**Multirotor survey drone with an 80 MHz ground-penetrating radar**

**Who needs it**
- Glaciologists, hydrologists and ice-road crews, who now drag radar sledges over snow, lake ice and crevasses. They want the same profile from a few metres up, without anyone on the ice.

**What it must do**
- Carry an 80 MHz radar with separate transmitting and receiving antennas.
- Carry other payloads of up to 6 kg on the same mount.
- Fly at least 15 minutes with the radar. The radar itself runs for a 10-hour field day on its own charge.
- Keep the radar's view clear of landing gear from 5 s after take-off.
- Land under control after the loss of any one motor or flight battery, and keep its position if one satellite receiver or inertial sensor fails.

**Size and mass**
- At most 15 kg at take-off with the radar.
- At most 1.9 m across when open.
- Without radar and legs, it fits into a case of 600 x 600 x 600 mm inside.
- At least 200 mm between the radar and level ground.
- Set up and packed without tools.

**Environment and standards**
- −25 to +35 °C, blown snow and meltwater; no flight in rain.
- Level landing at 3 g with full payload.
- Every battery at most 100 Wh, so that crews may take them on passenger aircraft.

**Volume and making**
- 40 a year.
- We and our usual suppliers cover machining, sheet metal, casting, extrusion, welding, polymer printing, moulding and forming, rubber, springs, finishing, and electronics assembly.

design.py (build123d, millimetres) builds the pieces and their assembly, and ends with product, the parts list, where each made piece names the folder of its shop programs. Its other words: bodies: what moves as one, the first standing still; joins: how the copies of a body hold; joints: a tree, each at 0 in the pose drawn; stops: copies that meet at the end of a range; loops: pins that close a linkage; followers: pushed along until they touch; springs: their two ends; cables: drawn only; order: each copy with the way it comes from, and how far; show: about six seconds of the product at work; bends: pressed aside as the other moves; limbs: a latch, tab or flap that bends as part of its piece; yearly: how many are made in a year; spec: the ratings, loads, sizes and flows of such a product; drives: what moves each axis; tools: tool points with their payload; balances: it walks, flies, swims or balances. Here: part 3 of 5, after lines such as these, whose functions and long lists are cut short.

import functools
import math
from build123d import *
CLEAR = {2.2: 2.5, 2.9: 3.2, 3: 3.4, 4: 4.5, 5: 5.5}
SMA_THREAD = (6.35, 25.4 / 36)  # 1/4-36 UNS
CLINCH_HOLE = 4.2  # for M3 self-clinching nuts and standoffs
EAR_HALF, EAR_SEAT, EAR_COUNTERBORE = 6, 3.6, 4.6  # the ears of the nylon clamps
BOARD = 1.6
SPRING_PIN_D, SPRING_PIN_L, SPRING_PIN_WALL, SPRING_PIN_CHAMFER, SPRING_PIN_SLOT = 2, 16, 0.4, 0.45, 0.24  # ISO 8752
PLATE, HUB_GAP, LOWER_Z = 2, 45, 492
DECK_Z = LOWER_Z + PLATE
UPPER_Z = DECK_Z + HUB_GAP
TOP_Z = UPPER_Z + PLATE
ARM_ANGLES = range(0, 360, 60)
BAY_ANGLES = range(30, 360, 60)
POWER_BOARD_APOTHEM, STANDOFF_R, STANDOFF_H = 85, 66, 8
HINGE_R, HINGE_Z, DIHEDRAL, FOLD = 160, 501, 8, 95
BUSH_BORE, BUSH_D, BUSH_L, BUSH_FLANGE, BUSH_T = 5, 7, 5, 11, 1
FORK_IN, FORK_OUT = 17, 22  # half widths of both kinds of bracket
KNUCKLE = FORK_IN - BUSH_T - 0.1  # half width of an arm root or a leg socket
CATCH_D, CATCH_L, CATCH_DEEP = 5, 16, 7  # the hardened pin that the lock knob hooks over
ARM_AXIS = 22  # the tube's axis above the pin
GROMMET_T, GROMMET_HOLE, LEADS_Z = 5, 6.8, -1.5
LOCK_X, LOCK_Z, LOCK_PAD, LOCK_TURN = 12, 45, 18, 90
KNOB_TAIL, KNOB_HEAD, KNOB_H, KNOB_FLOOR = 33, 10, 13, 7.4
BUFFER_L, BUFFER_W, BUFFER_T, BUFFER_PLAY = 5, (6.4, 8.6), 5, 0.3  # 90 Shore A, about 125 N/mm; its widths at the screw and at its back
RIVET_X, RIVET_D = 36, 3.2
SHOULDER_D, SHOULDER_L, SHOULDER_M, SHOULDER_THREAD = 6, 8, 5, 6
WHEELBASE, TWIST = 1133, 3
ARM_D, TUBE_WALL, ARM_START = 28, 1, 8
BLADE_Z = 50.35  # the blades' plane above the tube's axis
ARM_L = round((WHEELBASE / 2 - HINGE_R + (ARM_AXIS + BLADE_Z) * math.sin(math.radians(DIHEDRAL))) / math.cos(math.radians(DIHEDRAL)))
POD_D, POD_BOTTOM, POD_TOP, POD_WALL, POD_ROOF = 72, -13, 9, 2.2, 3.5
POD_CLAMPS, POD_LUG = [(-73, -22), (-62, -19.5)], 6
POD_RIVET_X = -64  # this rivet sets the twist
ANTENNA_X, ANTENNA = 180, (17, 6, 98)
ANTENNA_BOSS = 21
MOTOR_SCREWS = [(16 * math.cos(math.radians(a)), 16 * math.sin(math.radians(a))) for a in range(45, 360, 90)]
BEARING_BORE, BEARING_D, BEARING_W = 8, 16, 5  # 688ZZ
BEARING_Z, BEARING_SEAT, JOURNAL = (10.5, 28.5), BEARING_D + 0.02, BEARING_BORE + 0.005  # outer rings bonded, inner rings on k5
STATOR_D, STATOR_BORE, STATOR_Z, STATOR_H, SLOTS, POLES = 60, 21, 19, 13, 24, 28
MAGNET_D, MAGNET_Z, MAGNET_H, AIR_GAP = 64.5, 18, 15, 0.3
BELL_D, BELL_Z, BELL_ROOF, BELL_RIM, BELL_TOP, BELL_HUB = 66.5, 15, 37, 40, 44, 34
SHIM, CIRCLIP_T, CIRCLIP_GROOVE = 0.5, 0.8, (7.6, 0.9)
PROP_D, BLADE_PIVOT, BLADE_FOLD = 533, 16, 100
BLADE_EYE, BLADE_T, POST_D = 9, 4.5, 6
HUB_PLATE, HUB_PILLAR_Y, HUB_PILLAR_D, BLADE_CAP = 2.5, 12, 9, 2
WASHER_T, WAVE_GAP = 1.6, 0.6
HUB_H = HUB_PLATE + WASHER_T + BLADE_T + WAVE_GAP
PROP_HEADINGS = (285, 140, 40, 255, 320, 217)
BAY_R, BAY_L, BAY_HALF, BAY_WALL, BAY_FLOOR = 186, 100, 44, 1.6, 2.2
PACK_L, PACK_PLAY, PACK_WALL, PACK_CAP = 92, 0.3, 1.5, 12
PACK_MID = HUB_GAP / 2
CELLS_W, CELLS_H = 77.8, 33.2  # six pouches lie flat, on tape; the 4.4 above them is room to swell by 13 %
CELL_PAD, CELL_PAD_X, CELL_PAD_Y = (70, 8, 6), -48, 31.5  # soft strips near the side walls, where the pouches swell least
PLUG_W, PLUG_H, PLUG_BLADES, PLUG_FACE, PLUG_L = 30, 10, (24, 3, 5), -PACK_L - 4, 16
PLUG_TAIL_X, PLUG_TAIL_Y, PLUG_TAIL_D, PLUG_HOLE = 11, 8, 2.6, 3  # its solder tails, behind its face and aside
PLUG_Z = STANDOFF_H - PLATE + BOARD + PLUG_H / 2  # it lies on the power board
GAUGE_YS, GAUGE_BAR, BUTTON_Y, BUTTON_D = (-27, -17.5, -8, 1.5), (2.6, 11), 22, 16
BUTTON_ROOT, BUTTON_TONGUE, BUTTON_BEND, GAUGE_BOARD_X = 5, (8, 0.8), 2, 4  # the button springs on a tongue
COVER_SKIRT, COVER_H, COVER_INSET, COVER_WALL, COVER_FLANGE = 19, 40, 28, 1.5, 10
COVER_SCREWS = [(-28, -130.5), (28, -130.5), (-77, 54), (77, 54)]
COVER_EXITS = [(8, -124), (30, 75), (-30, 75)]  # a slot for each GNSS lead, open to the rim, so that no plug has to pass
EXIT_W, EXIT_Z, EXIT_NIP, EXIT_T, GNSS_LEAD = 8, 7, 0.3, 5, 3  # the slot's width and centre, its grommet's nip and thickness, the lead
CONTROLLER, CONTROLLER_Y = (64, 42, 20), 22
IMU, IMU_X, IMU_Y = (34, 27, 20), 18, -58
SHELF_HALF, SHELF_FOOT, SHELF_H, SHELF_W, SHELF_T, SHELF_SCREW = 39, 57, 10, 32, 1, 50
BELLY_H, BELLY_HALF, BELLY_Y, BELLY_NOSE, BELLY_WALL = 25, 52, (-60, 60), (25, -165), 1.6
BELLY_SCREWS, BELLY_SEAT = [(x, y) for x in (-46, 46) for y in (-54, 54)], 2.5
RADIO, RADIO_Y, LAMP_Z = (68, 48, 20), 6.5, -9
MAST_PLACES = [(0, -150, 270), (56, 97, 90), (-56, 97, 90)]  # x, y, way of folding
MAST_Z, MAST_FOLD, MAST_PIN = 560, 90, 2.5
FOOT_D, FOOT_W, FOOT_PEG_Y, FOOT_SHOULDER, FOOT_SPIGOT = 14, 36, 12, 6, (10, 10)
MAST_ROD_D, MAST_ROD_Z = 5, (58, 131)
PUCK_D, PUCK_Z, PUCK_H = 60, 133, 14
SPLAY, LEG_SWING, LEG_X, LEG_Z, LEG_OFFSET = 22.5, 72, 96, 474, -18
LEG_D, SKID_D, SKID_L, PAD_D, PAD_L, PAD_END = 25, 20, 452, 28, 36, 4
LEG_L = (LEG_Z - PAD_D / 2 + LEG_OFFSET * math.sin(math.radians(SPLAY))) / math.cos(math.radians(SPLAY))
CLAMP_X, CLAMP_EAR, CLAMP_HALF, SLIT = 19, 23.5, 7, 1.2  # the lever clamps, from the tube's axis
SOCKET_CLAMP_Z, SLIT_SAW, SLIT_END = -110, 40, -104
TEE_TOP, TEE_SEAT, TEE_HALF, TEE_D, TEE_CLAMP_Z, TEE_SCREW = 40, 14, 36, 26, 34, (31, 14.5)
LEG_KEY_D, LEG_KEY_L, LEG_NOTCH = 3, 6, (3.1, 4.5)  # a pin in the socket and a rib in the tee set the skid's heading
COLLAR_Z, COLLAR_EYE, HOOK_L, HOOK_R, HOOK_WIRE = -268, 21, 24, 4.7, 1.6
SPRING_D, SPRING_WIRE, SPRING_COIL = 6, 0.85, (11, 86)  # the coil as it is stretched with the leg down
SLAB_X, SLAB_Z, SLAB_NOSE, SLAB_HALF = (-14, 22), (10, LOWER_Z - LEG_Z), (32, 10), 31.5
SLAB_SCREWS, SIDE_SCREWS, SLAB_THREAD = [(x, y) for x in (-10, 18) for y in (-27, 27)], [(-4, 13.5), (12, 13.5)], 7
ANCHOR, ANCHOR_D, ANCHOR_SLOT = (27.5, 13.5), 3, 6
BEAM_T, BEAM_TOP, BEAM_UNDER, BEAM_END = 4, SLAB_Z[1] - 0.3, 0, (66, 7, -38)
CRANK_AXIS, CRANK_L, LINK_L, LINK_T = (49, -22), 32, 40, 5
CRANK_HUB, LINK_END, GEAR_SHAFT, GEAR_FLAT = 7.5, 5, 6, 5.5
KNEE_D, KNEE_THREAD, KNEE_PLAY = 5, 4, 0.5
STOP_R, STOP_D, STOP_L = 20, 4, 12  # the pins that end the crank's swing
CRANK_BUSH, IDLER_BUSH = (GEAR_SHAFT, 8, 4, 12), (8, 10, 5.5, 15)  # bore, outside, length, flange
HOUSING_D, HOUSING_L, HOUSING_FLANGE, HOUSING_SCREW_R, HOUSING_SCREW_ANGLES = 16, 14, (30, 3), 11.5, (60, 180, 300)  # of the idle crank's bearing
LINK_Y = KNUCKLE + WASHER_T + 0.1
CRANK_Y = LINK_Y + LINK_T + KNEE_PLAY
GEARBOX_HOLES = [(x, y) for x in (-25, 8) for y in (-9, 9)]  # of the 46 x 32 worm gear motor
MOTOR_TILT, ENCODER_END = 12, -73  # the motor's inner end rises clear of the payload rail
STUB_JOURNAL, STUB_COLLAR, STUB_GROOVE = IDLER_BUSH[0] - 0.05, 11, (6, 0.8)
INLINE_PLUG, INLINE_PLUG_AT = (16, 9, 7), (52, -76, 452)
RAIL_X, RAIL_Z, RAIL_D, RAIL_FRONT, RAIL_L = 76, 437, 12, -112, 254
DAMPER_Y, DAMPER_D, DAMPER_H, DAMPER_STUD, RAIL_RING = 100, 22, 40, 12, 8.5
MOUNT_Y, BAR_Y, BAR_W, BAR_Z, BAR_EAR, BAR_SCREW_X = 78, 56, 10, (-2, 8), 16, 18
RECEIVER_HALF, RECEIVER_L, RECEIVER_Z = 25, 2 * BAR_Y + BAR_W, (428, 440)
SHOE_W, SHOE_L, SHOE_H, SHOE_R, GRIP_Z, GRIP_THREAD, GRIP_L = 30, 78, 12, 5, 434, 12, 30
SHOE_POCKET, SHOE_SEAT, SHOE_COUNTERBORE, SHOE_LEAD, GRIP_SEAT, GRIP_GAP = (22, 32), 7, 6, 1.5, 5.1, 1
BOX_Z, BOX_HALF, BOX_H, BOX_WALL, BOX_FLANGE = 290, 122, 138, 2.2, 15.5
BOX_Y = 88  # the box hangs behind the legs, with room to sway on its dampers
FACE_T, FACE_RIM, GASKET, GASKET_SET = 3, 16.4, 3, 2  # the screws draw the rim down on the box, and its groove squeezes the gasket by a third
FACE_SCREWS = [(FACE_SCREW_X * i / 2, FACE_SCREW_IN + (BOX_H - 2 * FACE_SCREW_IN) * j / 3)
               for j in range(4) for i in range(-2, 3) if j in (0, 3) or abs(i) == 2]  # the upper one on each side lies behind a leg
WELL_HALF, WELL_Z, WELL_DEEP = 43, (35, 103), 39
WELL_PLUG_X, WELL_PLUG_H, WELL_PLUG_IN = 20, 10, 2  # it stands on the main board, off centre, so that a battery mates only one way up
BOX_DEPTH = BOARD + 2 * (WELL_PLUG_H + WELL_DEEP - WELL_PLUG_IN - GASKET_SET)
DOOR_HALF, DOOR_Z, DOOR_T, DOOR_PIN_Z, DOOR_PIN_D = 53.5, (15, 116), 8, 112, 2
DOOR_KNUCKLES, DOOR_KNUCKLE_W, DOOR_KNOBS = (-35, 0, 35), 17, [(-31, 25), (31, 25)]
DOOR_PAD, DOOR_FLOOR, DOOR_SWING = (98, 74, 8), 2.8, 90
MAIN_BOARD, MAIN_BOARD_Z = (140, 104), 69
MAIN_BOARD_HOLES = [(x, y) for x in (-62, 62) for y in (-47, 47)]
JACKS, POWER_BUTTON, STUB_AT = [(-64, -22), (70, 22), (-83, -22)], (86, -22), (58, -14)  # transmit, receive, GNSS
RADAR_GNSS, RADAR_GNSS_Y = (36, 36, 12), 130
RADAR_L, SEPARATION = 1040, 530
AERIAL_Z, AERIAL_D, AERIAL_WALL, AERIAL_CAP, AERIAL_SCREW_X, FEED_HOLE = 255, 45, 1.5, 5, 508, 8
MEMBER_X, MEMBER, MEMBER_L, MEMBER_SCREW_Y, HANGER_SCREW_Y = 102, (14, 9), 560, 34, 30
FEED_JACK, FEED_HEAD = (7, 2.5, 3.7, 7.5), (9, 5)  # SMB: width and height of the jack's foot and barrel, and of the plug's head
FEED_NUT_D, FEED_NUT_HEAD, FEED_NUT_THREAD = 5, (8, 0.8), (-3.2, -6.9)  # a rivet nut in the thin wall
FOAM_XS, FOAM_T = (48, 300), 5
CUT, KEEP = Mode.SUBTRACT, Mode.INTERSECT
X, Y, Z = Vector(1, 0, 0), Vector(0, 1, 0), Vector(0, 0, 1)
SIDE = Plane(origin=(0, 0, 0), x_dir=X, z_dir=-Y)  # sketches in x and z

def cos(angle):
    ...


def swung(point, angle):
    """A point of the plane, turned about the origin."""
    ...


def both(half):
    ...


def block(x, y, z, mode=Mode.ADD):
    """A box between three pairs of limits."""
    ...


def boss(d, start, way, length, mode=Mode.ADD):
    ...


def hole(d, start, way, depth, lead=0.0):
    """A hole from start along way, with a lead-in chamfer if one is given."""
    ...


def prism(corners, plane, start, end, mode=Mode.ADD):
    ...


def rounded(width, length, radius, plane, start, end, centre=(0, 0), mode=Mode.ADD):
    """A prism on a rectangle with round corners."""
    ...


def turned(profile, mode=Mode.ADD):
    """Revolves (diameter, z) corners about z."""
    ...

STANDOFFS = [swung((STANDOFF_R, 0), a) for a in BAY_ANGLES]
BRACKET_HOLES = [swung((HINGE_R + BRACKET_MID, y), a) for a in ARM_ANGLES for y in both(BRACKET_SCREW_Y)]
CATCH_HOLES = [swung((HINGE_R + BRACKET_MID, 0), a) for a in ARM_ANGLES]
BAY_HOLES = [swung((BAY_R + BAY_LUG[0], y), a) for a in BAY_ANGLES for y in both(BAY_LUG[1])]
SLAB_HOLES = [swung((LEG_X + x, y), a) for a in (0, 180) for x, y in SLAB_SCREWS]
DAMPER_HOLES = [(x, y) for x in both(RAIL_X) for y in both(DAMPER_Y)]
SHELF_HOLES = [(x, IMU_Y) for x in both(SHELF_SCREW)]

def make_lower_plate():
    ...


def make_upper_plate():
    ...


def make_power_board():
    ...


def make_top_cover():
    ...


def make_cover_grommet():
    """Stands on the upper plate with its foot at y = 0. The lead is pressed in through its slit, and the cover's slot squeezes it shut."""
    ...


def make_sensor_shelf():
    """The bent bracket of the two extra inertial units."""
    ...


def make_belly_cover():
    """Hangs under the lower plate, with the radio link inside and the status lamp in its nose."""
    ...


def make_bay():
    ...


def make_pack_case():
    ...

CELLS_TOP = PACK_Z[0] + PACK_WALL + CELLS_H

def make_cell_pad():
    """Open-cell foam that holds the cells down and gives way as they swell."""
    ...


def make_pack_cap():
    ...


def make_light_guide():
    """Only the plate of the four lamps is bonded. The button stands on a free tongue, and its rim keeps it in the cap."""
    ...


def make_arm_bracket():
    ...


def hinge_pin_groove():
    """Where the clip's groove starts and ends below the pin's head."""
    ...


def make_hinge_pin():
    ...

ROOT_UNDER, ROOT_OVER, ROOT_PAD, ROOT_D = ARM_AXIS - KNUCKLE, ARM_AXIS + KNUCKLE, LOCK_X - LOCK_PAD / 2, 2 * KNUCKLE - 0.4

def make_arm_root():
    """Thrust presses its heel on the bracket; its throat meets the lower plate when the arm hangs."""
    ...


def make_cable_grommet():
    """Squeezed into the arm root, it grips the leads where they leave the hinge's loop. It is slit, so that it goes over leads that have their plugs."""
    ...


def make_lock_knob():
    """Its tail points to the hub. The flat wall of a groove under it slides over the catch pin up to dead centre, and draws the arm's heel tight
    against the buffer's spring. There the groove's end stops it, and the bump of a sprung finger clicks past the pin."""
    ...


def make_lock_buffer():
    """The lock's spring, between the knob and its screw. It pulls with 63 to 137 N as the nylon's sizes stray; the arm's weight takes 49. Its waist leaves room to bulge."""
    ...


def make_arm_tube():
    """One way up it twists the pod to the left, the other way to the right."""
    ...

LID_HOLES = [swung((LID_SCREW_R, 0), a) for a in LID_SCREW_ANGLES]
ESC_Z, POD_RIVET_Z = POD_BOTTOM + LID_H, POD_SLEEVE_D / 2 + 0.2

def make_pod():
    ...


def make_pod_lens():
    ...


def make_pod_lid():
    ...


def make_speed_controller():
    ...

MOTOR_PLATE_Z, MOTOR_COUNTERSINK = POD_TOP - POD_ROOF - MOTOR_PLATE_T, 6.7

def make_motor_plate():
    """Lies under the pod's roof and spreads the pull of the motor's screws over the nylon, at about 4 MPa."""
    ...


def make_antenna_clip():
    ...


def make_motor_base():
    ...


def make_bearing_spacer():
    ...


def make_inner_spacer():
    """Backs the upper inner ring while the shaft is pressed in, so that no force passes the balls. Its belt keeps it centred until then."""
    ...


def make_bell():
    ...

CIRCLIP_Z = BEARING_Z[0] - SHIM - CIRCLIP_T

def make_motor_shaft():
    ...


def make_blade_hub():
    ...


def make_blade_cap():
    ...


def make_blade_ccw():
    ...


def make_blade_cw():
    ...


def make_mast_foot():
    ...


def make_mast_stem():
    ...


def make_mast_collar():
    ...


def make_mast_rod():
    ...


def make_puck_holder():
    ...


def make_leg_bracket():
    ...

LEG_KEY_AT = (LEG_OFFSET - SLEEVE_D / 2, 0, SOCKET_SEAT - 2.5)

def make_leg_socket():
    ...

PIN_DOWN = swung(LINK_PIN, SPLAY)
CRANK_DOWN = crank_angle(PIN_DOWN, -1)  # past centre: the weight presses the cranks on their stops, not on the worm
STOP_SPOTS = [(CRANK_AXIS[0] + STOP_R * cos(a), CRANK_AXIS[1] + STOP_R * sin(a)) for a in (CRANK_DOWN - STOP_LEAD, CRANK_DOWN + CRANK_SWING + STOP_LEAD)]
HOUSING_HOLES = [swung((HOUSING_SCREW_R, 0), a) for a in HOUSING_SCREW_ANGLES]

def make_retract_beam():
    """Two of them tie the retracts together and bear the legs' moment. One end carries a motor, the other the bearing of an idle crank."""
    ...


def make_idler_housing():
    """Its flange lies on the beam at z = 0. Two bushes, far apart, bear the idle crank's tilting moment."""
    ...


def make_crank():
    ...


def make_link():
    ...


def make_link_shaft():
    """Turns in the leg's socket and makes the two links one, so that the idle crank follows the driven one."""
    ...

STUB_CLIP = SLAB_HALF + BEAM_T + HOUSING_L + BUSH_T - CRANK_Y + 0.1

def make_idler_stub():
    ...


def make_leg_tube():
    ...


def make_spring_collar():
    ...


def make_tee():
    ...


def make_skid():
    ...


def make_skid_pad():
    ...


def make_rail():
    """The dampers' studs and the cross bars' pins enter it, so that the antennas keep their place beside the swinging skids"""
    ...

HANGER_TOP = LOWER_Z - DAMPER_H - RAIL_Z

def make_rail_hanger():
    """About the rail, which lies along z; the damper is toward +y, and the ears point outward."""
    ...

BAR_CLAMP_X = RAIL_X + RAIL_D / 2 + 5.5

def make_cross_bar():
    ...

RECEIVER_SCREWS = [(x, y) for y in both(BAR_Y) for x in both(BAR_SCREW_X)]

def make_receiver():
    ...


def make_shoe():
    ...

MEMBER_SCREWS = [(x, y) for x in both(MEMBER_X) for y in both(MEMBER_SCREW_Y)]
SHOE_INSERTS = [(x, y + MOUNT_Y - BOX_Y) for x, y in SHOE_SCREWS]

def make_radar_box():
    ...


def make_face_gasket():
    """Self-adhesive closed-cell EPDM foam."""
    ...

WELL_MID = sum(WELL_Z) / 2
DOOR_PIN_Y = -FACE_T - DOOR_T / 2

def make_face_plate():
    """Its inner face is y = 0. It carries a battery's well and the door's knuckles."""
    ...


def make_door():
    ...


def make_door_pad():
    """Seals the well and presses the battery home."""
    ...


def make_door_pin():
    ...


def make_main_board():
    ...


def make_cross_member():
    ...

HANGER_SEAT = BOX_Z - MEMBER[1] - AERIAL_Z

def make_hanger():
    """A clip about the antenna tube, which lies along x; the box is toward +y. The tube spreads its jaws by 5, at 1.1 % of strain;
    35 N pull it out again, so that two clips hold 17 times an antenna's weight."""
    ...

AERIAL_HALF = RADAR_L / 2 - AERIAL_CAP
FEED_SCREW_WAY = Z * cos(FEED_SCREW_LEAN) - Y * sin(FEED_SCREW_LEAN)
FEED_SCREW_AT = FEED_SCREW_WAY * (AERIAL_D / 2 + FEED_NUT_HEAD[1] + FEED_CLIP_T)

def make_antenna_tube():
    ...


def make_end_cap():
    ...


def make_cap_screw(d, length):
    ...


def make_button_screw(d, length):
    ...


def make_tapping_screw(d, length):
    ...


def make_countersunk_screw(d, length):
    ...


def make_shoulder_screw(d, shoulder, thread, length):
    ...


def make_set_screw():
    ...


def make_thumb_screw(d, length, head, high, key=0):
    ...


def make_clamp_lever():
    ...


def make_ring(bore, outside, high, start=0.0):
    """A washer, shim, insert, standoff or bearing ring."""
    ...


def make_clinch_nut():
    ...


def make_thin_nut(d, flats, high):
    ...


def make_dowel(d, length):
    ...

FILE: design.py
def make_spring_pin_pin():
    with BuildPart() as pin:
        with Locations((0, 0, -SPRING_PIN_L / 2)):
            Cylinder(SPRING_PIN_D / 2, SPRING_PIN_L)
            chamfer(pin.edges().filter_by(GeomType.CIRCLE), SPRING_PIN_CHAMFER, 0.5 * SPRING_PIN_WALL)
            Cylinder(SPRING_PIN_D / 2 - SPRING_PIN_WALL, SPRING_PIN_L, mode=Mode.SUBTRACT)
        with Locations((0, -SPRING_PIN_D / 2, -SPRING_PIN_L / 2)):
            Box(SPRING_PIN_SLOT, SPRING_PIN_D, SPRING_PIN_L, mode=Mode.SUBTRACT)
    return pin.part


def make_e_clip(groove, outside):
    with BuildPart() as clip:  # DIN 6799
        turned([(groove, 0), (outside, 0), (outside, 0.7), (groove, 0.7)])
        prism([(0, -0.4 * groove), (outside, -0.6 * groove), (outside, 0.6 * groove), (0, 0.4 * groove)], Plane.XY, 0, 0.7, CUT)
    return clip.part


def make_circlip():
    inner = CIRCLIP_GROOVE[0] / 2
    with BuildPart() as clip:  # DIN 471, 8 x 0.8
        boss(2 * inner + 2.4, (0, 0.3, 0), Z, CIRCLIP_T)
        block(both(3.3), (-6.2, -3), (0, CIRCLIP_T))
        hole(2 * inner, (0, 0, 0), Z, CIRCLIP_T)
        block(both(0.9), (-7, 0), (0, CIRCLIP_T), CUT)
        for x in both(2.1):
            hole(1.2, (x, -5.2, 0), Z, CIRCLIP_T)
    return clip.part


def make_bush(bore, d, length, flange):
    with BuildPart() as bush:
        turned([(bore, BUSH_T), (flange, BUSH_T), (flange, 0), (d, 0), (d, BUSH_T - length + 0.5), (d - 0.5, BUSH_T - length), (bore, BUSH_T - length)])
    return bush.part


def make_rivet(seat):
    """As set in an arm's tube, with its head so far from the axis."""
    grip = seat - ARM_D / 2 + TUBE_WALL + 0.15
    with BuildPart() as rivet:
        turned([(2, 1.3), (4.4, 1.05), (6.7, 0.45), (6.7, 0), (RIVET_D, 0), (RIVET_D, -grip), (4.6, -grip - 0.1), (4.6, -grip - 1.5), (3.4, -grip - RIVET_D), (2, -grip - RIVET_D)])
    return rivet.part


def make_feed_nut():
    """A blind rivet nut as set in an antenna tube, whose outside is z = 0."""
    (head, high), (start, end), d, grip = FEED_NUT_HEAD, FEED_NUT_THREAD, FEED_NUT_D - 0.1, AERIAL_WALL + 0.3
    with BuildPart() as nut:
        turned([(3.7, high), (head, high), (head, 0), (d, 0), (d, -grip), (6.7, -grip), (6.7, -grip - 1.2), (d, -grip - 1.2), (d, end), (3, end), (3, start), (3.7, start)])
    return nut.part


def make_stator():
    with BuildPart() as stator:
        with BuildSketch(Plane.XY.offset(STATOR_Z)):
            Circle(STATOR_D / 2)
            Circle(STATOR_BORE / 2, mode=CUT)
            with PolarLocations(STATOR_D / 2 - 5.5, SLOTS, 180 / SLOTS):
                Rectangle(13, 1, mode=CUT)
        extrude(amount=STATOR_H)
        with BuildSketch(Plane.XY.offset(STATOR_Z - 2.5)):  # the coils
            with PolarLocations(STATOR_D / 2 - 6.5, SLOTS):
                Rectangle(10, 3.6)
        extrude(amount=STATOR_H + 5)
    return stator.part


def make_magnet_ring():
    with BuildPart() as ring:
        with BuildSketch(Plane.XY.offset(MAGNET_Z)):
            Circle(MAGNET_D / 2)
            Circle(STATOR_D / 2 + AIR_GAP, mode=CUT)
            with PolarLocations(STATOR_D / 2 + AIR_GAP, POLES):
                Rectangle(2.2, 1.2, mode=CUT)
        extrude(amount=MAGNET_H)
    return ring.part


def plug_blades(face, play, mode):
    """The row of contacts that stands on a battery plug's mating face, or its room in the socket."""
    wide, thick, long = PLUG_BLADES
    rounded(wide + play, thick + play, 0.5, face, 0, long + play, mode=mode)


def make_cells():
    """Six pouch cells with the pack's socket at one end and its management board at the other."""
    with BuildPart() as cells:
        rounded(CELLS_W, CELLS_H, 3, Plane.YZ, PACK_WALL - PACK_L, -5, (0, CELLS_TOP - CELLS_H / 2))
        block((PLUG_FACE, PACK_WALL - PACK_L), both(PLUG_W / 2), (PLUG_Z - PLUG_H / 2, PLUG_Z + PLUG_H / 2))
        plug_blades(Plane((PLUG_FACE, 0, PLUG_Z), x_dir=Y, z_dir=X), 0.2, CUT)
        block((-5, GAUGE_BOARD_X), both(20), (PACK_MID - 4, PACK_MID + 4))
        block((GAUGE_BOARD_X, GAUGE_BOARD_X + BOARD), both(33), (PACK_MID - 13, PACK_MID + 13))
        for y in GAUGE_YS:
            block((GAUGE_BOARD_X, GAUGE_BOARD_X + 3), (y - 1, y + 1), (PACK_MID - 1.6, PACK_MID + 1.6))
    return cells.part


def make_pack_key():
    """The rubber key on the management board; it closes after 0.5."""
    high = PACK_CAP - 3 - GAUGE_BOARD_X - BOARD
    with BuildPart() as key:
        turned([(0, 0), (8, 0), (8, 0.8), (6, 0.8), (4, 2), (4, high), (0, high)])
    return key.part


def make_bay_plug():
    """Its mating face is z = 0; it lies on the power board with its side toward -y."""
    with BuildPart() as plug:
        block(both(PLUG_W / 2), both(PLUG_H / 2), (-PLUG_L, 0))
        plug_blades(Plane.XY, 0, Mode.ADD)
        for x in both(PLUG_TAIL_Y):
            boss(PLUG_TAIL_D, (x, -PLUG_H / 2, -PLUG_TAIL_X), -Y, BOARD + 1.5)
    return plug.part


def make_well_plug():
    """Its mating face is z = 0; it stands on the main board."""
    with BuildPart() as plug:
        block(both(PLUG_W / 2), both(PLUG_H / 2), (-WELL_PLUG_H, 0))
        plug_blades(Plane.XY, 0, Mode.ADD)
        for x in both(PLUG_TAIL_Y):
            boss(PLUG_TAIL_D, (x, 0, -WELL_PLUG_H), -Z, BOARD + 1.5)
    return plug.part


def make_module(size):
    """A cased electronic unit, with a row of sockets in each end."""
    length, width, high = size
    with BuildPart() as module:
        rounded(length, width, 3, Plane.XY, 0, high)
        chamfer(module.faces().sort_by(Axis.Z)[-1].edges(), 1)
        for side in (-1, 1):
            block((side * length / 2, side * (length / 2 - 1)), both(width / 3), (high / 2 - 2.5, high / 2 + 2.5), CUT)
    return module.part


def make_status_lamp():
    with BuildPart() as lamp:
        block(both(14), (0, 8), both(6))
        block(both(7.8), (-BELLY_WALL - 0.4, 0), both(1.5))
    return lamp.part


def make_puck():
    with BuildPart() as puck:
        turned([(0, 0), (PUCK_D, 0), (PUCK_D, PUCK_H - 7, 4), (PUCK_D - 24, PUCK_H, 30), (0, PUCK_H)])
    return puck.part


def make_blade_antenna():
    """Hangs toward -y from its screw, which lies along z."""
    wide, thick, long = ANTENNA
    with BuildPart() as antenna:
        rounded(wide, long, 2.5, Plane.XY, 0, thick, (0, 8 - long / 2))
        rounded(7, 38, 3, Plane.XY, thick - 2, thick, (0, -14), CUT)
        block(both(wide / 2), (27 - long, 27.6 - long), (thick - 0.4, thick), CUT)  # the seam of its tip
        hole(CLEAR[2.2], (0, 0, 0), Z, thick)
    return antenna.part


def make_gear_motor():
    """Worm gear motor 46 x 32, with an encoder under the cap at its end: its mounting face is z = 0."""
    with BuildPart() as motor:
        rounded(46, 32, 3, Plane.XY, -25, 0, (-8.5, 0))
        boss(24.4, (-31.5, 0, -12.5), -X, 31)
        boss(23, (-62.5, 0, -12.5), -X, -62.5 - ENCODER_END)
        hole(GEAR_SHAFT + 0.1, (0, 0, 0), -Z, 23.2)
        for x, y in GEARBOX_HOLES:
            hole(3, (x, y, 0), -Z, 6)
    return motor.part


def make_gear_shaft():
    with BuildPart() as shaft:
        boss(GEAR_SHAFT, (0, 0, -23), Z, 37)
        hole(SPRING_PIN_D, (0, -GEAR_SHAFT / 2, SLAB_HALF + BEAM_T - CRANK_Y - LINK_T / 2), Y, GEAR_SHAFT)
    return shaft.part


def make_inline_plug():
    long, wide, high = INLINE_PLUG
    with BuildPart() as plug:
        rounded(wide, high, 1.5, Plane.YZ, *both(long / 2))
        block((-4, 3), both(2), (high / 2, high / 2 + 1))  # its latch
    return plug.part


def make_hook():
    """A wire snap hook: the middle of its lower bow is the origin."""
    with BuildPart() as hook:
        for z, start in ((0, 180), (HOOK_L, 0)):
            bow = Plane((0, 0, z), x_dir=X * cos(start), z_dir=-Y)
            add(Solid.revolve(Face(Wire.make_circle(HOOK_WIRE / 2, Plane(bow.origin + bow.x_dir * HOOK_R, z_dir=Z))), 180, Axis(bow.origin, -Y)))
        for x in both(HOOK_R):
            boss(HOOK_WIRE, (x, 0, 0), Z, HOOK_L)
    return hook.part


def make_leg_spring(length):
    """An extension spring with its wire stay, between eyes at z = 0 and z = length."""
    start, end = SPRING_COIL
    with BuildPart() as spring:
        turned([(0, 2.2), (1, 2.2), (1, start - 1), (SPRING_D, start), (SPRING_D, end), (1, end + 2), (1, end + 9), (3.2, end + 9), (3.2, end + 15), (1, end + 15),
                (1, length - 2.2), (0, length - 2.2)])
        turned([(0, start + 1), (SPRING_D - 2 * SPRING_WIRE, start + 1), (SPRING_D - 2 * SPRING_WIRE, end - 1), (0, end - 1)], CUT)
        for z, way in ((0, X), (length, Y)):
            with Locations(Plane((0, 0, z), z_dir=way)):
                Torus(2.4, 0.6)
    return spring.part


def make_damper():
    """A caged rubber mount, tapped on top, with a stud below."""
    with BuildPart() as damper:
        turned([(0, 0), (DAMPER_D + 2, 0), (DAMPER_D + 2, -5), (DAMPER_D, -6), (DAMPER_D, 3 - DAMPER_H), (DAMPER_D - 6, -DAMPER_H), (4, -DAMPER_H), (4, -DAMPER_H - DAMPER_STUD), (0, -DAMPER_H - DAMPER_STUD)])
        hole(4, (0, 0, 0), -Z, 8)
        with Locations((0, 0, -3)), PolarLocations(DAMPER_D / 2 + 1, 8):  # the collar's flutes
            Box(2, 3, 6, mode=CUT)
        with Locations((0, 0, -DAMPER_H / 2 - 1)), PolarLocations(DAMPER_D / 2, 4, 45):  # the cage's slots
            Box(2, 3, DAMPER_H - 14, mode=CUT)
    return damper.part


def make_radar_battery():
    """It is drawn out by the undercut rib between two finger hollows in its outer face."""
    floor = WELL_DEEP - WELL_PLUG_IN
    with BuildPart() as battery:
        rounded(2 * WELL_HALF - 0.6, WELL_Z[1] - WELL_Z[0] - 0.6, 3, SIDE, -WELL_DEEP, FACE_T, (0, WELL_MID))
        rounded(PLUG_W + 0.4, PLUG_H + 0.4, 0.2, SIDE, -WELL_DEEP, -floor, (WELL_PLUG_X, WELL_MID), CUT)
        plug_blades(Plane((WELL_PLUG_X, floor, WELL_MID), x_dir=X, z_dir=-Y), 0.2, CUT)
        for side in (-1, 1):
            hollow = [(5, -FACE_T), (27, -FACE_T), (22, 12 - FACE_T, 4), (2, 12 - FACE_T, 2), (2, 2.5 - FACE_T), (5, 2.5 - FACE_T)]
            prism([(side * x, *more) for x, *more in hollow], Plane.XY, WELL_MID - 12, WELL_MID + 12, CUT)
    return battery.part


def make_panel_part(thread, flange, body, out):
    """A jack, button or stub antenna: its flange seats at z = 0 and its thread points to -z."""
    with BuildPart() as part:
        turned([(0, -8), (thread, -8), (thread, 0), (flange, 0), (flange, 3), (body, 3), (body, out, 1), (0, out)])
    return part.part


def make_feed_jack():
    foot, foot_h, barrel, high = FEED_JACK
    with BuildPart() as jack:
        block(both(foot / 2), both(foot / 2), (0, foot_h))
        turned([(0, foot_h), (barrel, foot_h), (barrel, high - 0.4), (barrel - 0.8, high), (0, high)])
    return jack.part


def make_feed_socket():
    """The feed cable's angled plug. It is pushed through the tube's wall, which is z = 0, on to the jack."""
    (wide, high), (_, foot_h, barrel, jack_h) = FEED_HEAD, FEED_JACK
    end = 1.5 * BOARD + foot_h - AERIAL_D / 2
    with BuildPart() as socket:
        rounded(wide, wide, 1, Plane.XY, 0, high)
        boss(4.4, (0, 0, high / 2), Y, wide)
        turned([(0, 0), (FEED_HOLE - 0.1, 0), (FEED_HOLE - 0.1, -3), (6.4, -4), (6.4, end), (0, end)])
        hole(barrel + 0.05, (0, 0, end), Z, jack_h - foot_h + 0.3, 0.8)
    return socket.part


# ================================================================ Where everything sits

def at(point, way=Z, across=None):
    """A place whose z points along way: a screw's head faces that way."""
    return Plane(point, x_dir=across, z_dir=way).location

def level(spots, z, way=Z):
    return [at((x, y, z), way) for x, y in spots]


def each(frames, *places):
    return [frame * place for frame in frames for place in places]


def upright(point, y=0.0):
    """A point that is given in x and z."""
    return Vector(point[0], y, point[1])


WORLD = Location()
HINGES = [Rot(0, 0, a) * Pos(HINGE_R, 0, HINGE_Z) for a in ARM_ANGLES]
ARMS = each(HINGES, Rot(0, -DIHEDRAL, 0))
LOCKS = each(ARMS, Pos(LOCK_X, 0, LOCK_Z))
PODS = [arm * Pos(ARM_L, 0, ARM_AXIS) * Rot(TWIST * (-1) ** k, 0, 0) for k, arm in enumerate(ARMS)]
PROPS = [pod * Rot(0, 0, heading - a) for pod, heading, a in zip(PODS, PROP_HEADINGS, ARM_ANGLES)]
BLADES = each(PROPS, *[Rot(0, 0, a) * Pos(BLADE_PIVOT, 0, BLADE_Z) for a in (0, 180)])
CLIPS = each(ARMS[::3], at((ANTENNA_X, 0, ARM_AXIS), X, Y))
BAYS = [Rot(0, 0, a) * Pos(BAY_R, 0, DECK_Z) for a in BAY_ANGLES]
MASTS = [Pos(x, y, MAST_Z) * Rot(0, 0, way) for x, y, way in MAST_PLACES]
PUCKS = [Pos(x, y, MAST_Z + PUCK_Z) for x, y, _ in MAST_PLACES]
RETRACTS = [Rot(0, 0, a) * Pos(LEG_X, 0, LEG_Z) for a in (0, 180)]
LEGS = each(RETRACTS, Rot(0, -SPLAY, 0))
TEES = each(LEGS, Pos(LEG_OFFSET, 0, -LEG_L))
SPRING_COLLARS = each(LEGS, Pos(LEG_OFFSET, 0, COLLAR_Z))
RAIL_HANGERS = [at((x, y, RAIL_Z), Y * x, X * -x) for x, y in DAMPER_HOLES]
BELLY, MOUNT, RADAR = Pos(0, 0, LOWER_Z), Pos(0, MOUNT_Y, 0), Pos(0, BOX_Y, BOX_Z)
BARS = [MOUNT * Pos(0, y, RAIL_Z) for y in both(BAR_Y)]
FACES = [RADAR * Rot(0, 0, a) * Pos(0, -BOX_DEPTH / 2 - GASKET_SET, 0) for a in (0, 180)]
AERIALS = [Rot(0, 0, a) * Pos(0, -SEPARATION / 2, AERIAL_Z) for a in (0, 180)]
HANGERS = each(AERIALS, *[Pos(x, 0, 0) for x in both(MEMBER_X)])

CRANK_WAY = upright(swung((1, 0), CRANK_DOWN))
KNEE = upright(CRANK_AXIS) + CRANK_WAY * CRANK_L
CRANKS = each(RETRACTS, *[at(upright(CRANK_AXIS, s * CRANK_Y), Y * s, CRANK_WAY) for s in (-1, 1)])  # driven, idle
LINK_WAY = KNEE - upright(PIN_DOWN)
LINKS = each(RETRACTS, *[at(upright(PIN_DOWN, s * LINK_Y), Y * s, LINK_WAY) for s in (-1, 1)])
GEAR_MOTORS = each(RETRACTS, at(upright(CRANK_AXIS, -SLAB_HALF - BEAM_T), Y, upright(swung((1, 0), -MOTOR_TILT))))
HOUSINGS = each(RETRACTS, at(upright(CRANK_AXIS, SLAB_HALF + BEAM_T), Y, X))
SET_SCREW = at((-GEAR_SHAFT / 2 - 3.5, 0, LINK_T / 2), -X)
HINGE_PINS = each(HINGES, at((0, FORK_OUT, 0), Y, -X)) + each(RETRACTS, at((0, FORK_OUT, 0), Y, Z))

HOOK_BAR = upright(swung((LEG_OFFSET + COLLAR_EYE, COLLAR_Z), SPLAY))
SPRING_WAY = (upright(ANCHOR) - HOOK_BAR).normalized()
HOOK_AT = HOOK_BAR + SPRING_WAY * (HOOK_R - HOOK_WIRE / 2 - 1.75)
SPRING_FROM, SPRING_TO = HOOK_AT + SPRING_WAY * (HOOK_L + HOOK_R + 0.95), upright(ANCHOR) - SPRING_WAY * 0.3

PLACES = {
    "Lower plate": [BELLY], "Upper plate": [Pos(0, 0, UPPER_Z)], "Top cover": [Pos(0, 0, TOP_Z)], "Belly cover": [BELLY],
    "Cover screw": level(COVER_SCREWS, TOP_Z + COVER_WALL), "Belly screw": level(BELLY_SCREWS, LOWER_Z - BELLY_SEAT, -Z),
    "Clinch nut": level(COVER_SCREWS + SHELF_HOLES, UPPER_Z, -Z), "Belly nut": level(BELLY_SCREWS, DECK_Z), "Standoff": level(STANDOFFS, LOWER_Z),
    "Power board": [Pos(0, 0, LOWER_Z + STANDOFF_H)], "Power board screw": level(STANDOFFS, LOWER_Z + STANDOFF_H + BOARD),
    "Sensor shelf": [Pos(0, IMU_Y, TOP_Z)], "Shelf screw": level(SHELF_HOLES, TOP_Z + SHELF_T),
    "Flight controller": [Pos(0, CONTROLLER_Y, TOP_Z)], "Inertial unit": [Pos(x, IMU_Y, TOP_Z + SHELF_H) for x in both(IMU_X)],
    "Radio link": [BELLY * Pos(0, RADIO_Y, BELLY_WALL - BELLY_H)], "Status lamp": [BELLY * Pos(0, BELLY_NOSE[1] + BELLY_WALL, LAMP_Z)],
    "Radar GNSS antenna": [Pos(0, RADAR_GNSS_Y, TOP_Z)], "Cover grommet": [at((x, y + EXIT_T / 2, TOP_Z), -Y, X) for x, y in COVER_EXITS],

    "Bay": BAYS, "Bay screw": level(BAY_HOLES, LOWER_Z, -Z), "Pack case": BAYS, "Pack cap": BAYS, "Light guide": BAYS, "Cells": BAYS,
    "Cell pad": each(BAYS, *[Pos(CELL_PAD_X, y, CELLS_TOP) for y in both(CELL_PAD_Y)]),
    "Pack key": each(BAYS, at((GAUGE_BOARD_X + BOARD, BUTTON_Y, PACK_MID), X)), "Bay plug": each(BAYS, at((PLUG_FACE, 0, PLUG_Z), X, Y)),

    "Arm bracket": HINGES, "Lower bracket screw": level(BRACKET_HOLES, LOWER_Z, -Z), "Upper bracket screw": level(BRACKET_HOLES, TOP_Z),
    "Catch pin": level(CATCH_HOLES, UPPER_Z - CATCH_DEEP), "Hinge pin": HINGE_PINS, "Hinge clip": each(HINGE_PINS, Pos(0, 0, hinge_pin_groove()[1] + 0.1)),
    "Hinge bush": each(ARMS + LEGS, *[at((0, s * KNUCKLE, 0), Y * s) for s in (-1, 1)]),
    "Arm root": ARMS, "Arm tube": [arm * at((ARM_START, 0, ARM_AXIS), X, Z * (-1) ** k) for k, arm in enumerate(ARMS)],
    "Arm rivet": each(ARMS, Pos(RIVET_X, 0, ARM_AXIS + ROOT_D / 2)), "Pod rivet": each(PODS, Pos(POD_RIVET_X, 0, POD_RIVET_Z)),
    "Cable grommet": each(ARMS, at((ARM_START - GROMMET_T, 0, ARM_AXIS), X, Z)), "Lock knob": LOCKS, "Lock buffer": each(LOCKS, Pos(0, 0, BUFFER_PLAY)), "Lock screw": LOCKS, "Lock washer": each(LOCKS, Pos(0, 0, KNOB_FLOOR)),
    "Antenna clip": CLIPS, "Clip screw": each(CLIPS, at((-ARM_D / 2 - 5, -EAR_SEAT, 0), -Y)),
    "Blade antenna": each(CLIPS, at((ANTENNA_BOSS, 0, 0), X, -Z)), "Antenna screw": each(CLIPS, at((ANTENNA_BOSS + ANTENNA[1] - 2, 0, 0), X)),

    "Pod": PODS[:4], "Front pod": PODS[4:], "Pod lens": PODS, "Speed controller": each(PODS, Pos(0, 0, ESC_Z)),
    "Pod lid": each(PODS[:4], Pos(0, 0, POD_BOTTOM)), "Front pod lid": each(PODS[4:], Pos(0, 0, POD_BOTTOM)),
    "Lid screw": each(PODS, *level(LID_HOLES, POD_BOTTOM + 2, -Z)), "Motor screw": each(PODS, *level(MOTOR_SCREWS, MOTOR_PLATE_Z, -Z)),
    "Motor plate": each(PODS, Pos(0, 0, MOTOR_PLATE_Z)), "Inner spacer": each(PROPS, Pos(0, 0, BEARING_Z[0] + BEARING_W)),
    "Pod screw": each(PODS, *[at((x, -POD_LUG, z), -Y) for x, z in POD_CLAMPS]), "Pod insert": each(PODS, *[at((x, POD_LUG, z), Y) for x, z in POD_CLAMPS]),
    "Motor base": PODS, "Stator": PODS, "Bearing spacer": each(PODS, Pos(0, 0, BEARING_Z[0] + BEARING_W)),
    "Bearing outer ring": each(PODS, *[Pos(0, 0, z) for z in BEARING_Z]), "Bearing inner ring": each(PODS, *[Pos(0, 0, z) for z in BEARING_Z]),
    "Bell": PROPS, "Magnet ring": PROPS, "Motor shaft": PROPS, "Shim": each(PROPS, Pos(0, 0, BEARING_Z[0] - SHIM)), "Circlip": each(PROPS, Pos(0, 0, CIRCLIP_Z)),
    "Blade hub": each(PROPS, Pos(0, 0, BELL_TOP)), "Blade cap": each(PROPS, Pos(0, 0, BELL_TOP + HUB_H)),
    "Hub screw": each(PROPS, *[Pos(0, y, BELL_TOP + HUB_H + BLADE_CAP) for y in both(HUB_PILLAR_Y)]),
    "Pivot screw": each(BLADES, Pos(0, 0, BLADE_T / 2 + WAVE_GAP + BLADE_CAP)),
    "Blade washer": each(BLADES, Pos(0, 0, -BLADE_T / 2 - WASHER_T)), "Blade wave washer": each(BLADES, Pos(0, 0, BLADE_T / 2)),
    "Blade CCW": [b for i, b in enumerate(BLADES) if i // 2 % 2 == 0], "Blade CW": [b for i, b in enumerate(BLADES) if i // 2 % 2],

    "Mast foot": MASTS, "Mast insert": each(MASTS, at((0, 0, TOP_Z - MAST_Z), -Z)), "Mast screw": each(MASTS, at((0, 0, UPPER_Z - MAST_Z), -Z)),
    "Mast pin": each(MASTS, at((0, -FOOT_D / 2, 0), Y)), "Mast stem": MASTS, "Mast collar": MASTS, "Mast rod": each(MASTS, Pos(0, 0, MAST_ROD_Z[0])),
    "Puck holder": PUCKS, "GNSS puck": PUCKS,

    "Leg bracket": RETRACTS, "Leg bracket screw": level(SLAB_HOLES, DECK_Z), "Anchor pin": each(RETRACTS, at(upright(ANCHOR, -SLAB_NOSE[1]), Y)),
    "Retract beam": each(RETRACTS, Pos(-LEG_X, 0, 0) * SIDE.offset(SLAB_HALF).location),
    "Stop pin": each(RETRACTS, *[at(upright(p, s * (SLAB_HALF + BEAM_T)), Y * -s) for s in (-1, 1) for p in STOP_SPOTS]),
    "Beam screw": each(RETRACTS, *[at(upright(p, s * (SLAB_HALF + BEAM_T)), Y * s) for s in (-1, 1) for p in SIDE_SCREWS]),
    "Retract motor": GEAR_MOTORS, "Retract shaft": each(RETRACTS, at(upright(CRANK_AXIS, -SLAB_HALF - BEAM_T), Y, CRANK_WAY)),
    "Retract motor screw": each(GEAR_MOTORS, *level(GEARBOX_HOLES, BEAM_T)),
    "Crank bush": each(RETRACTS, at(upright(CRANK_AXIS, -SLAB_HALF), Y)), "Idler housing": HOUSINGS,
    "Idler bush": each(HOUSINGS, at((0, 0, -BEAM_T), -Z), Pos(0, 0, HOUSING_L)), "Housing screw": each(HOUSINGS, *level(HOUSING_HOLES, HOUSING_FLANGE[1])),
    "Retract plug": [Rot(0, 0, a) * Pos(INLINE_PLUG_AT) for a in (0, 180)],
    "Crank": CRANKS, "Crank pin": each(CRANKS, at((0, SPRING_PIN_L / 2, LINK_T / 2), Y)), "Knee screw": each(CRANKS, at((CRANK_L, 0, 0), -Z)),
    "Idler stub": CRANKS[1::2], "Stub clip": each(CRANKS[1::2], Pos(0, 0, STUB_CLIP) * Rot(0, 0, 180)),
    "Link": LINKS, "Link set screw": each(LINKS, SET_SCREW), "Link washer": each(LINKS, Pos(0, 0, -WASHER_T)),
    "Link shaft": each(RETRACTS, at(upright(PIN_DOWN), Y, LINK_WAY)),
    "Leg socket": LEGS, "Leg tube": each(TEES, Pos(0, 0, TEE_SEAT)), "Tee": TEES, "Skid": each(TEES, at((0, -SKID_L / 2, 0), Y, Z)),
    "Leg key": each(LEGS, at(LEG_KEY_AT, X)), "Skid screw": each(TEES, Pos(0, 0, TEE_SEAT)),
    "Socket lever": [leg * at((LEG_OFFSET + CLAMP_X, CLAMP_HALF, SOCKET_CLAMP_Z), Y, upright(swung((1, 0), a))) for leg, a in zip(LEGS, (-100, -SPLAY))],
    "Tee lever": each(TEES, at((CLAMP_X, -CLAMP_HALF, TEE_CLAMP_Z), -Y, -X - Z)), "Tee insert": each(TEES, at((CLAMP_X, CLAMP_HALF, TEE_CLAMP_Z), Y)),
    "Tee screw": each(TEES, *[at((-EAR_SEAT, y, TEE_SCREW[1]), -X) for y in both(TEE_SCREW[0])]),
    "Skid pad": each(TEES, *[at((0, s * SKID_L / 2, 0), Y * s) for s in (-1, 1)]),
    "Spring collar": SPRING_COLLARS, "Collar screw": each(SPRING_COLLARS, at((-LEG_D / 2 - 5, -EAR_SEAT, 0), -Y)),
    "Spring hook": each(RETRACTS, at(HOOK_AT, SPRING_WAY, Y.cross(SPRING_WAY))), "Leg spring": each(RETRACTS, at(SPRING_FROM, SPRING_WAY, Y.cross(SPRING_WAY))),

    "Damper": level(DAMPER_HOLES, LOWER_Z), "Damper screw": level(DAMPER_HOLES, DECK_Z), "Rail": [at((x, RAIL_FRONT, RAIL_Z), Y, Z) for x in both(RAIL_X)],
    "Rail hanger": RAIL_HANGERS, "Rail hanger insert": each(RAIL_HANGERS, at((0, HANGER_TOP, 0), Y)),
    "Rail hanger screw": each(RAIL_HANGERS, at((-RAIL_D / 2 - 6, -EAR_SEAT, 0), -Y)),
    "Cross bar": BARS, "Cross bar screw": each(BARS, *[Pos(x, 0, BAR_Z[1]) for x in both(BAR_CLAMP_X)]), "Rail pin": each(BARS, *[Pos(x, 0, SPRING_PIN_L / 2) for x in both(RAIL_X)]),
    "Receiver": [MOUNT * Pos(0, 0, RECEIVER_Z[0])], "Receiver screw": each([MOUNT], *level(RECEIVER_SCREWS, RAIL_Z + BAR_Z[1])),
    "Grip screw": [MOUNT * at((0, s * (RECEIVER_L / 2 + GRIP_GAP), GRIP_Z), Y * s) for s in (-1, 1)],

    "Shoe": [MOUNT * Pos(0, 0, BOX_Z + BOX_H)], "Shoe screw": each([RADAR], *level(SHOE_INSERTS, BOX_H + SHOE_SEAT)), "Shoe insert": each([RADAR], *level(SHOE_INSERTS, BOX_H)),
    "Radar box": [RADAR], "Main board": [RADAR * at((0, BOARD / 2, MAIN_BOARD_Z), -Y, X)],
    "Main board screw": [RADAR * at((x, -BOARD / 2, MAIN_BOARD_Z + z), -Y) for x, z in MAIN_BOARD_HOLES],
    "SMA jack": each([RADAR], *level(JACKS, 0, -Z)), "Wi-Fi antenna": [RADAR * at((*STUB_AT, BOX_H))], "Power button": [RADAR * at((*POWER_BUTTON, 0), -Z)],
    "Jack nut": each([RADAR], *level(JACKS, BOX_WALL), at((*STUB_AT, BOX_H - BOX_WALL), -Z)), "Button nut": [RADAR * at((*POWER_BUTTON, BOX_WALL))],
    "Face plate": FACES, "Face gasket": each(FACES, SIDE.offset(-GASKET).location),
    "Face screw": each(FACES, *[at(upright(p, -FACE_T), -Y) for p in FACE_SCREWS]),
    "Well plug": each(FACES, at((WELL_PLUG_X, WELL_DEEP - WELL_PLUG_IN, WELL_MID), -Y, X)), "Radar battery": FACES,
    "Door": FACES, "Door pad": each(FACES, at((0, DOOR_PAD[2] - FACE_T - DOOR_T + DOOR_FLOOR, WELL_MID), -Y, X)), "Door pin": each(FACES, at((0, DOOR_PIN_Y, DOOR_PIN_Z), X)),
    "Door insert": each(FACES, *[at(upright(p, -FACE_T), -Y) for p in DOOR_KNOBS]), "Door knob": each(FACES, *[at(upright(p, -FACE_T - DOOR_T), -Y) for p in DOOR_KNOBS]),
    "Cross member": [Pos(x, 0, BOX_Z - MEMBER[1] / 2) for x in both(MEMBER_X)],
    "Member insert": each([RADAR], *level(MEMBER_SCREWS, 0, -Z)), "Member screw": each([RADAR], *level(MEMBER_SCREWS, -MEMBER[1], -Z)),
    "Hanger": HANGERS, "Hanger insert": each(HANGERS, Pos(0, HANGER_SCREW_Y, HANGER_SEAT)), "Hanger knob": each(HANGERS, Pos(0, HANGER_SCREW_Y, HANGER_SEAT + MEMBER[1])),
    "Antenna tube": AERIALS, "End cap": each(AERIALS, *[at((s * AERIAL_HALF, 0, 0), X * s, Z * -s) for s in (-1, 1)]),
    "End cap screw": each(AERIALS, *[at((x, -AERIAL_D / 2, 0), -Y) for x in both(AERIAL_SCREW_X)]),
    "Dipole strip": each(AERIALS, *[Rot(0, 0, a) * Pos(0, 0, -BOARD / 2) for a in (0, 180)]),
    "Foam spacer": each(AERIALS, *[at((s * x - FOAM_T / 2, 0, 0), X, Y) for s in (1, -1) for x in FOAM_XS]),
    "Pulser board": [AERIALS[0] * Pos(0, 0, BOARD / 2)], "Amplifier board": [AERIALS[1] * Pos(0, 0, BOARD / 2)],
    "Feed jack": each(AERIALS, Pos(0, 0, 1.5 * BOARD)), "Feed socket": each(AERIALS, Pos(0, 0, AERIAL_D / 2)),
    "Feed nut": each(AERIALS, at(FEED_SCREW_WAY * AERIAL_D / 2, FEED_SCREW_WAY)), "Feed clip": AERIALS, "Feed screw": each(AERIALS, at(FEED_SCREW_AT, FEED_SCREW_WAY)),
}


def copies(name, piece):
    return [place * piece for place in PLACES[name]]


if __name__ == "__main__":
    assembly = Compound(children=[
        *copies("Lower plate", make_lower_plate()),  # Lower plate
        *copies("Upper plate", make_upper_plate()),  # Upper plate
        *copies("Top cover", make_top_cover()),  # Top cover
        *copies("Cover grommet", make_cover_grommet()),  # Cover grommet
        *copies("Belly cover", make_belly_cover()),  # Belly cover
        *copies("Cover screw", make_button_screw(3, 5)),  # Cover screw
        *copies("Belly screw", make_button_screw(3, 6)),  # Belly screw
        *copies("Clinch nut", make_clinch_nut()),  # Clinch nut
        *copies("Belly nut", make_clinch_nut()),  # Belly nut
        *copies("Standoff", make_ring(3, CLINCH_HOLE, STANDOFF_H)),  # Standoff
        *copies("Power board", make_power_board()),  # Power board
        *copies("Power board screw", make_button_screw(3, 6)),  # Power board screw
        *copies("Sensor shelf", make_sensor_shelf()),  # Sensor shelf
        *copies("Shelf screw", make_button_screw(3, 5)),  # Shelf screw
        *copies("Flight controller", make_module(CONTROLLER)),  # Flight controller
        *copies("Inertial unit", make_module(IMU)),  # Inertial unit
        *copies("Radio link", make_module(RADIO)),  # Radio link
        *copies("Status lamp", make_status_lamp()),  # Status lamp
        *copies("Radar GNSS antenna", make_module(RADAR_GNSS)),  # Radar GNSS antenna
        *copies("Bay", make_bay()),  # Bay
        *copies("Bay screw", make_tapping_screw(2.9, 9.5)),  # Bay screw
        *copies("Pack case", make_pack_case()),  # Pack case
        *copies("Pack cap", make_pack_cap()),  # Pack cap
        *copies("Light guide", make_light_guide()),  # Light guide
        *copies("Cells", make_cells()),  # Cells
        *copies("Cell pad", make_cell_pad()),  # Cell pad
        *copies("Pack key", make_pack_key()),  # Pack key
        *copies("Bay plug", make_bay_plug()),  # Bay plug
        *copies("Arm bracket", make_arm_bracket()),  # Arm bracket
        *copies("Lower bracket screw", make_button_screw(3, 8)),  # Lower bracket screw
        *copies("Upper bracket screw", make_button_screw(3, 8)),  # Upper bracket screw
        *copies("Catch pin", make_dowel(CATCH_D, CATCH_L)),  # Catch pin
        *copies("Hinge pin", make_hinge_pin()),  # Hinge pin
        *copies("Hinge clip", make_e_clip(4, 9)),  # Hinge clip
        *copies("Hinge bush", make_bush(BUSH_BORE, BUSH_D, BUSH_L, BUSH_FLANGE)),  # Hinge bush
        *copies("Arm root", make_arm_root()),  # Arm root
        *copies("Arm tube", make_arm_tube()),  # Arm tube
        *copies("Arm rivet", make_rivet(ROOT_D / 2)),  # Arm rivet
        *copies("Pod rivet", make_rivet(POD_RIVET_Z)),  # Pod rivet
        *copies("Cable grommet", make_cable_grommet()),  # Cable grommet
        *copies("Lock knob", make_lock_knob()),  # Lock knob
        *copies("Lock buffer", make_lock_buffer()),  # Lock buffer
        *copies("Lock screw", make_shoulder_screw(SHOULDER_D, SHOULDER_L, SHOULDER_M, SHOULDER_THREAD)),  # Lock screw
        *copies("Lock washer", make_ring(6.4, 12, SHOULDER_L - KNOB_FLOOR)),  # Lock washer
        *copies("Antenna clip", make_antenna_clip()),  # Antenna clip
        *copies("Clip screw", make_tapping_screw(2.2, 9.5)),  # Clip screw
        *copies("Blade antenna", make_blade_antenna()),  # Blade antenna
        *copies("Antenna screw", make_tapping_screw(2.2, 9.5)),  # Antenna screw
        *copies("Pod", make_pod()),  # Pod
        *copies("Front pod", make_pod()),  # Front pod
        *copies("Pod lens", make_pod_lens()),  # Pod lens
        *copies("Speed controller", make_speed_controller()),  # Speed controller
        *copies("Pod lid", make_pod_lid()),  # Pod lid
        *copies("Front pod lid", make_pod_lid()),  # Front pod lid
        *copies("Lid screw", make_tapping_screw(2.2, 9.5)),  # Lid screw
        *copies("Motor screw", make_countersunk_screw(3, 12)),  # Motor screw
        *copies("Motor plate", make_motor_plate()),  # Motor plate
        *copies("Pod screw", make_cap_screw(3, 12)),  # Pod screw
        *copies("Pod insert", make_ring(3, 4, 4, -4)),  # Pod insert
        *copies("Motor base", make_motor_base()),  # Motor base
        *copies("Stator", make_stator()),  # Stator
        *copies("Bearing spacer", make_bearing_spacer()),  # Bearing spacer
        *copies("Inner spacer", make_inner_spacer()),  # Inner spacer
        *copies("Bearing outer ring", make_ring(11, BEARING_D, BEARING_W)),  # Bearing outer ring
        *copies("Bearing inner ring", make_ring(BEARING_BORE, 10.6, BEARING_W)),  # Bearing inner ring
        *copies("Bell", make_bell()),  # Bell
        *copies("Magnet ring", make_magnet_ring()),  # Magnet ring
        *copies("Motor shaft", make_motor_shaft()),  # Motor shaft
        *copies("Shim", make_ring(BEARING_BORE + 0.1, 10.5, SHIM)),  # Shim
        *copies("Circlip", make_circlip()),  # Circlip
        *copies("Blade hub", make_blade_hub()),  # Blade hub
        *copies("Blade cap", make_blade_cap()),  # Blade cap
        *copies("Hub screw", make_button_screw(3, 16)),  # Hub screw
        *copies("Pivot screw", make_button_screw(3, 8)),  # Pivot screw
        *copies("Blade washer", make_ring(6.4, 12, WASHER_T)),  # Blade washer
        *copies("Blade wave washer", make_ring(6.4, 12, WAVE_GAP)),  # Blade wave washer
        *copies("Blade CCW", make_blade_ccw()),  # Blade CCW
        *copies("Blade CW", make_blade_cw()),  # Blade CW
        *copies("Mast foot", make_mast_foot()),  # Mast foot
        *copies("Mast insert", make_ring(3, 4, 4, -4)),  # Mast insert
        *copies("Mast screw", make_button_screw(3, 8)),  # Mast screw
        *copies("Mast pin", make_dowel(2.5, 14)),  # Mast pin
        *copies("Mast stem", make_mast_stem()),  # Mast stem
        *copies("Mast collar", make_mast_collar()),  # Mast collar
        *copies("Mast rod", make_mast_rod()),  # Mast rod
        *copies("Puck holder", make_puck_holder()),  # Puck holder
        *copies("GNSS puck", make_puck()),  # GNSS puck
        *copies("Leg bracket", make_leg_bracket()),  # Leg bracket
        *copies("Leg bracket screw", make_button_screw(3, 8)),  # Leg bracket screw
        *copies("Anchor pin", make_dowel(3, 20)),  # Anchor pin
        *copies("Retract beam", make_retract_beam()),  # Retract beam
        *copies("Stop pin", make_dowel(STOP_D, STOP_L)),  # Stop pin
        *copies("Beam screw", make_button_screw(3, 8)),  # Beam screw
        *copies("Retract motor", make_gear_motor()),  # Retract motor
        *copies("Retract shaft", make_gear_shaft()),  # Retract shaft
        *copies("Retract motor screw", make_button_screw(3, 8)),  # Retract motor screw
        *copies("Retract plug", make_inline_plug()),  # Retract plug
        *copies("Crank bush", make_bush(*CRANK_BUSH)),  # Crank bush
        *copies("Idler housing", make_idler_housing()),  # Idler housing
        *copies("Idler bush", make_bush(*IDLER_BUSH)),  # Idler bush
        *copies("Housing screw", make_button_screw(3, 8)),  # Housing screw
        *copies("Crank", make_crank()),  # Crank
        *copies("Crank pin", make_spring_pin_pin()),  # Crank pin
        *copies("Knee screw", make_shoulder_screw(KNEE_D, LINK_T + 2 * KNEE_PLAY, KNEE_THREAD, LINK_T)),  # Knee screw
        *copies("Idler stub", make_idler_stub()),  # Idler stub
        *copies("Stub clip", make_e_clip(STUB_GROOVE[0], 12)),  # Stub clip
        *copies("Link", make_link()),  # Link
        *copies("Link set screw", make_set_screw()),  # Link set screw
        *copies("Link washer", make_ring(6.4, 12, WASHER_T)),  # Link washer
        *copies("Link shaft", make_link_shaft()),  # Link shaft
        *copies("Leg socket", make_leg_socket()),  # Leg socket
        *copies("Leg key", make_dowel(LEG_KEY_D, LEG_KEY_L)),  # Leg key
        *copies("Leg tube", make_leg_tube()),  # Leg tube
        *copies("Tee", make_tee()),  # Tee
        *copies("Skid", make_skid()),  # Skid
        *copies("Skid screw", make_tapping_screw(2.9, 9.5)),  # Skid screw
        *copies("Socket lever", make_clamp_lever()),  # Socket lever
        *copies("Tee lever", make_clamp_lever()),  # Tee lever
        *copies("Tee insert", make_ring(3, 4, 4, -4)),  # Tee insert
        *copies("Tee screw", make_tapping_screw(2.2, 9.5)),  # Tee screw
        *copies("Skid pad", make_skid_pad()),  # Skid pad
        *copies("Spring collar", make_spring_collar()),  # Spring collar
        *copies("Collar screw", make_tapping_screw(2.2, 9.5)),  # Collar screw
        *copies("Spring hook", make_hook()),  # Spring hook
        *copies("Leg spring", make_leg_spring((SPRING_TO - SPRING_FROM).length)),  # Leg spring
        *copies("Damper", make_damper()),  # Damper
        *copies("Damper screw", make_button_screw(4, 8)),  # Damper screw
        *copies("Rail", make_rail()),  # Rail
        *copies("Rail hanger", make_rail_hanger()),  # Rail hanger
        *copies("Rail hanger insert", make_ring(4, 5, 6, -6)),  # Rail hanger insert
        *copies("Rail hanger screw", make_tapping_screw(2.2, 9.5)),  # Rail hanger screw
        *copies("Cross bar", make_cross_bar()),  # Cross bar
        *copies("Cross bar screw", make_cap_screw(3, 16)),  # Cross bar screw
        *copies("Rail pin", make_spring_pin_pin()),  # Rail pin

        *copies("Receiver", make_receiver()),  # Receiver
        *copies("Receiver screw", make_cap_screw(3, 12)),  # Receiver screw
        *copies("Grip screw", make_thumb_screw(5, GRIP_L, 12, 8, key=4)),  # Grip screw
        *copies("Shoe", make_shoe()),  # Shoe
        *copies("Shoe screw", make_cap_screw(3, 12)),  # Shoe screw
        *copies("Shoe insert", make_ring(3, 4, 4, -4)),  # Shoe insert
        *copies("Radar box", make_radar_box()),  # Radar box
        *copies("Main board", make_main_board()),  # Main board
        *copies("Main board screw", make_tapping_screw(2.9, 9.5)),  # Main board screw
        *copies("SMA jack", make_panel_part(SMA_THREAD[0], 10, 6, 13)),  # SMA jack
        *copies("Wi-Fi antenna", make_panel_part(SMA_THREAD[0], 10, 9, 44)),  # Wi-Fi antenna
        *copies("Power button", make_panel_part(12, 14, 12, 11)),  # Power button
        *copies("Jack nut", make_thin_nut(SMA_THREAD[0], 8, 2)),  # Jack nut
        *copies("Button nut", make_thin_nut(12, 14, 2.5)),  # Button nut
        *copies("Face plate", make_face_plate()),  # Face plate
        *copies("Face gasket", make_face_gasket()),  # Face gasket
        *copies("Face screw", make_tapping_screw(2.9, 13)),  # Face screw
        *copies("Well plug", make_well_plug()),  # Well plug
        *copies("Radar battery", make_radar_battery()),  # Radar battery
        *copies("Door", make_door()),  # Door
        *copies("Door pad", make_door_pad()),  # Door pad
        *copies("Door pin", make_door_pin()),  # Door pin
        *copies("Door insert", make_ring(4, 5, 6, -6)),  # Door insert
        *copies("Door knob", make_thumb_screw(4, 14, 18, 8)),  # Door knob
        *copies("Cross member", make_cross_member()),  # Cross member
        *copies("Member insert", make_ring(4, 5, 6, -6)),  # Member insert
        *copies("Member screw", make_button_screw(4, 16)),  # Member screw
        *copies("Hanger", make_hanger()),  # Hanger
        *copies("Hanger insert", make_ring(4, 5, 6, -6)),  # Hanger insert
        *copies("Hanger knob", make_thumb_screw(4, 16, 14, 11)),  # Hanger knob
        *copies("Antenna tube", make_antenna_tube()),  # Antenna tube
        *copies("End cap", make_end_cap()),  # End cap
        *copies("End cap screw", make_tapping_screw(2.2, 6.5)),  # End cap screw
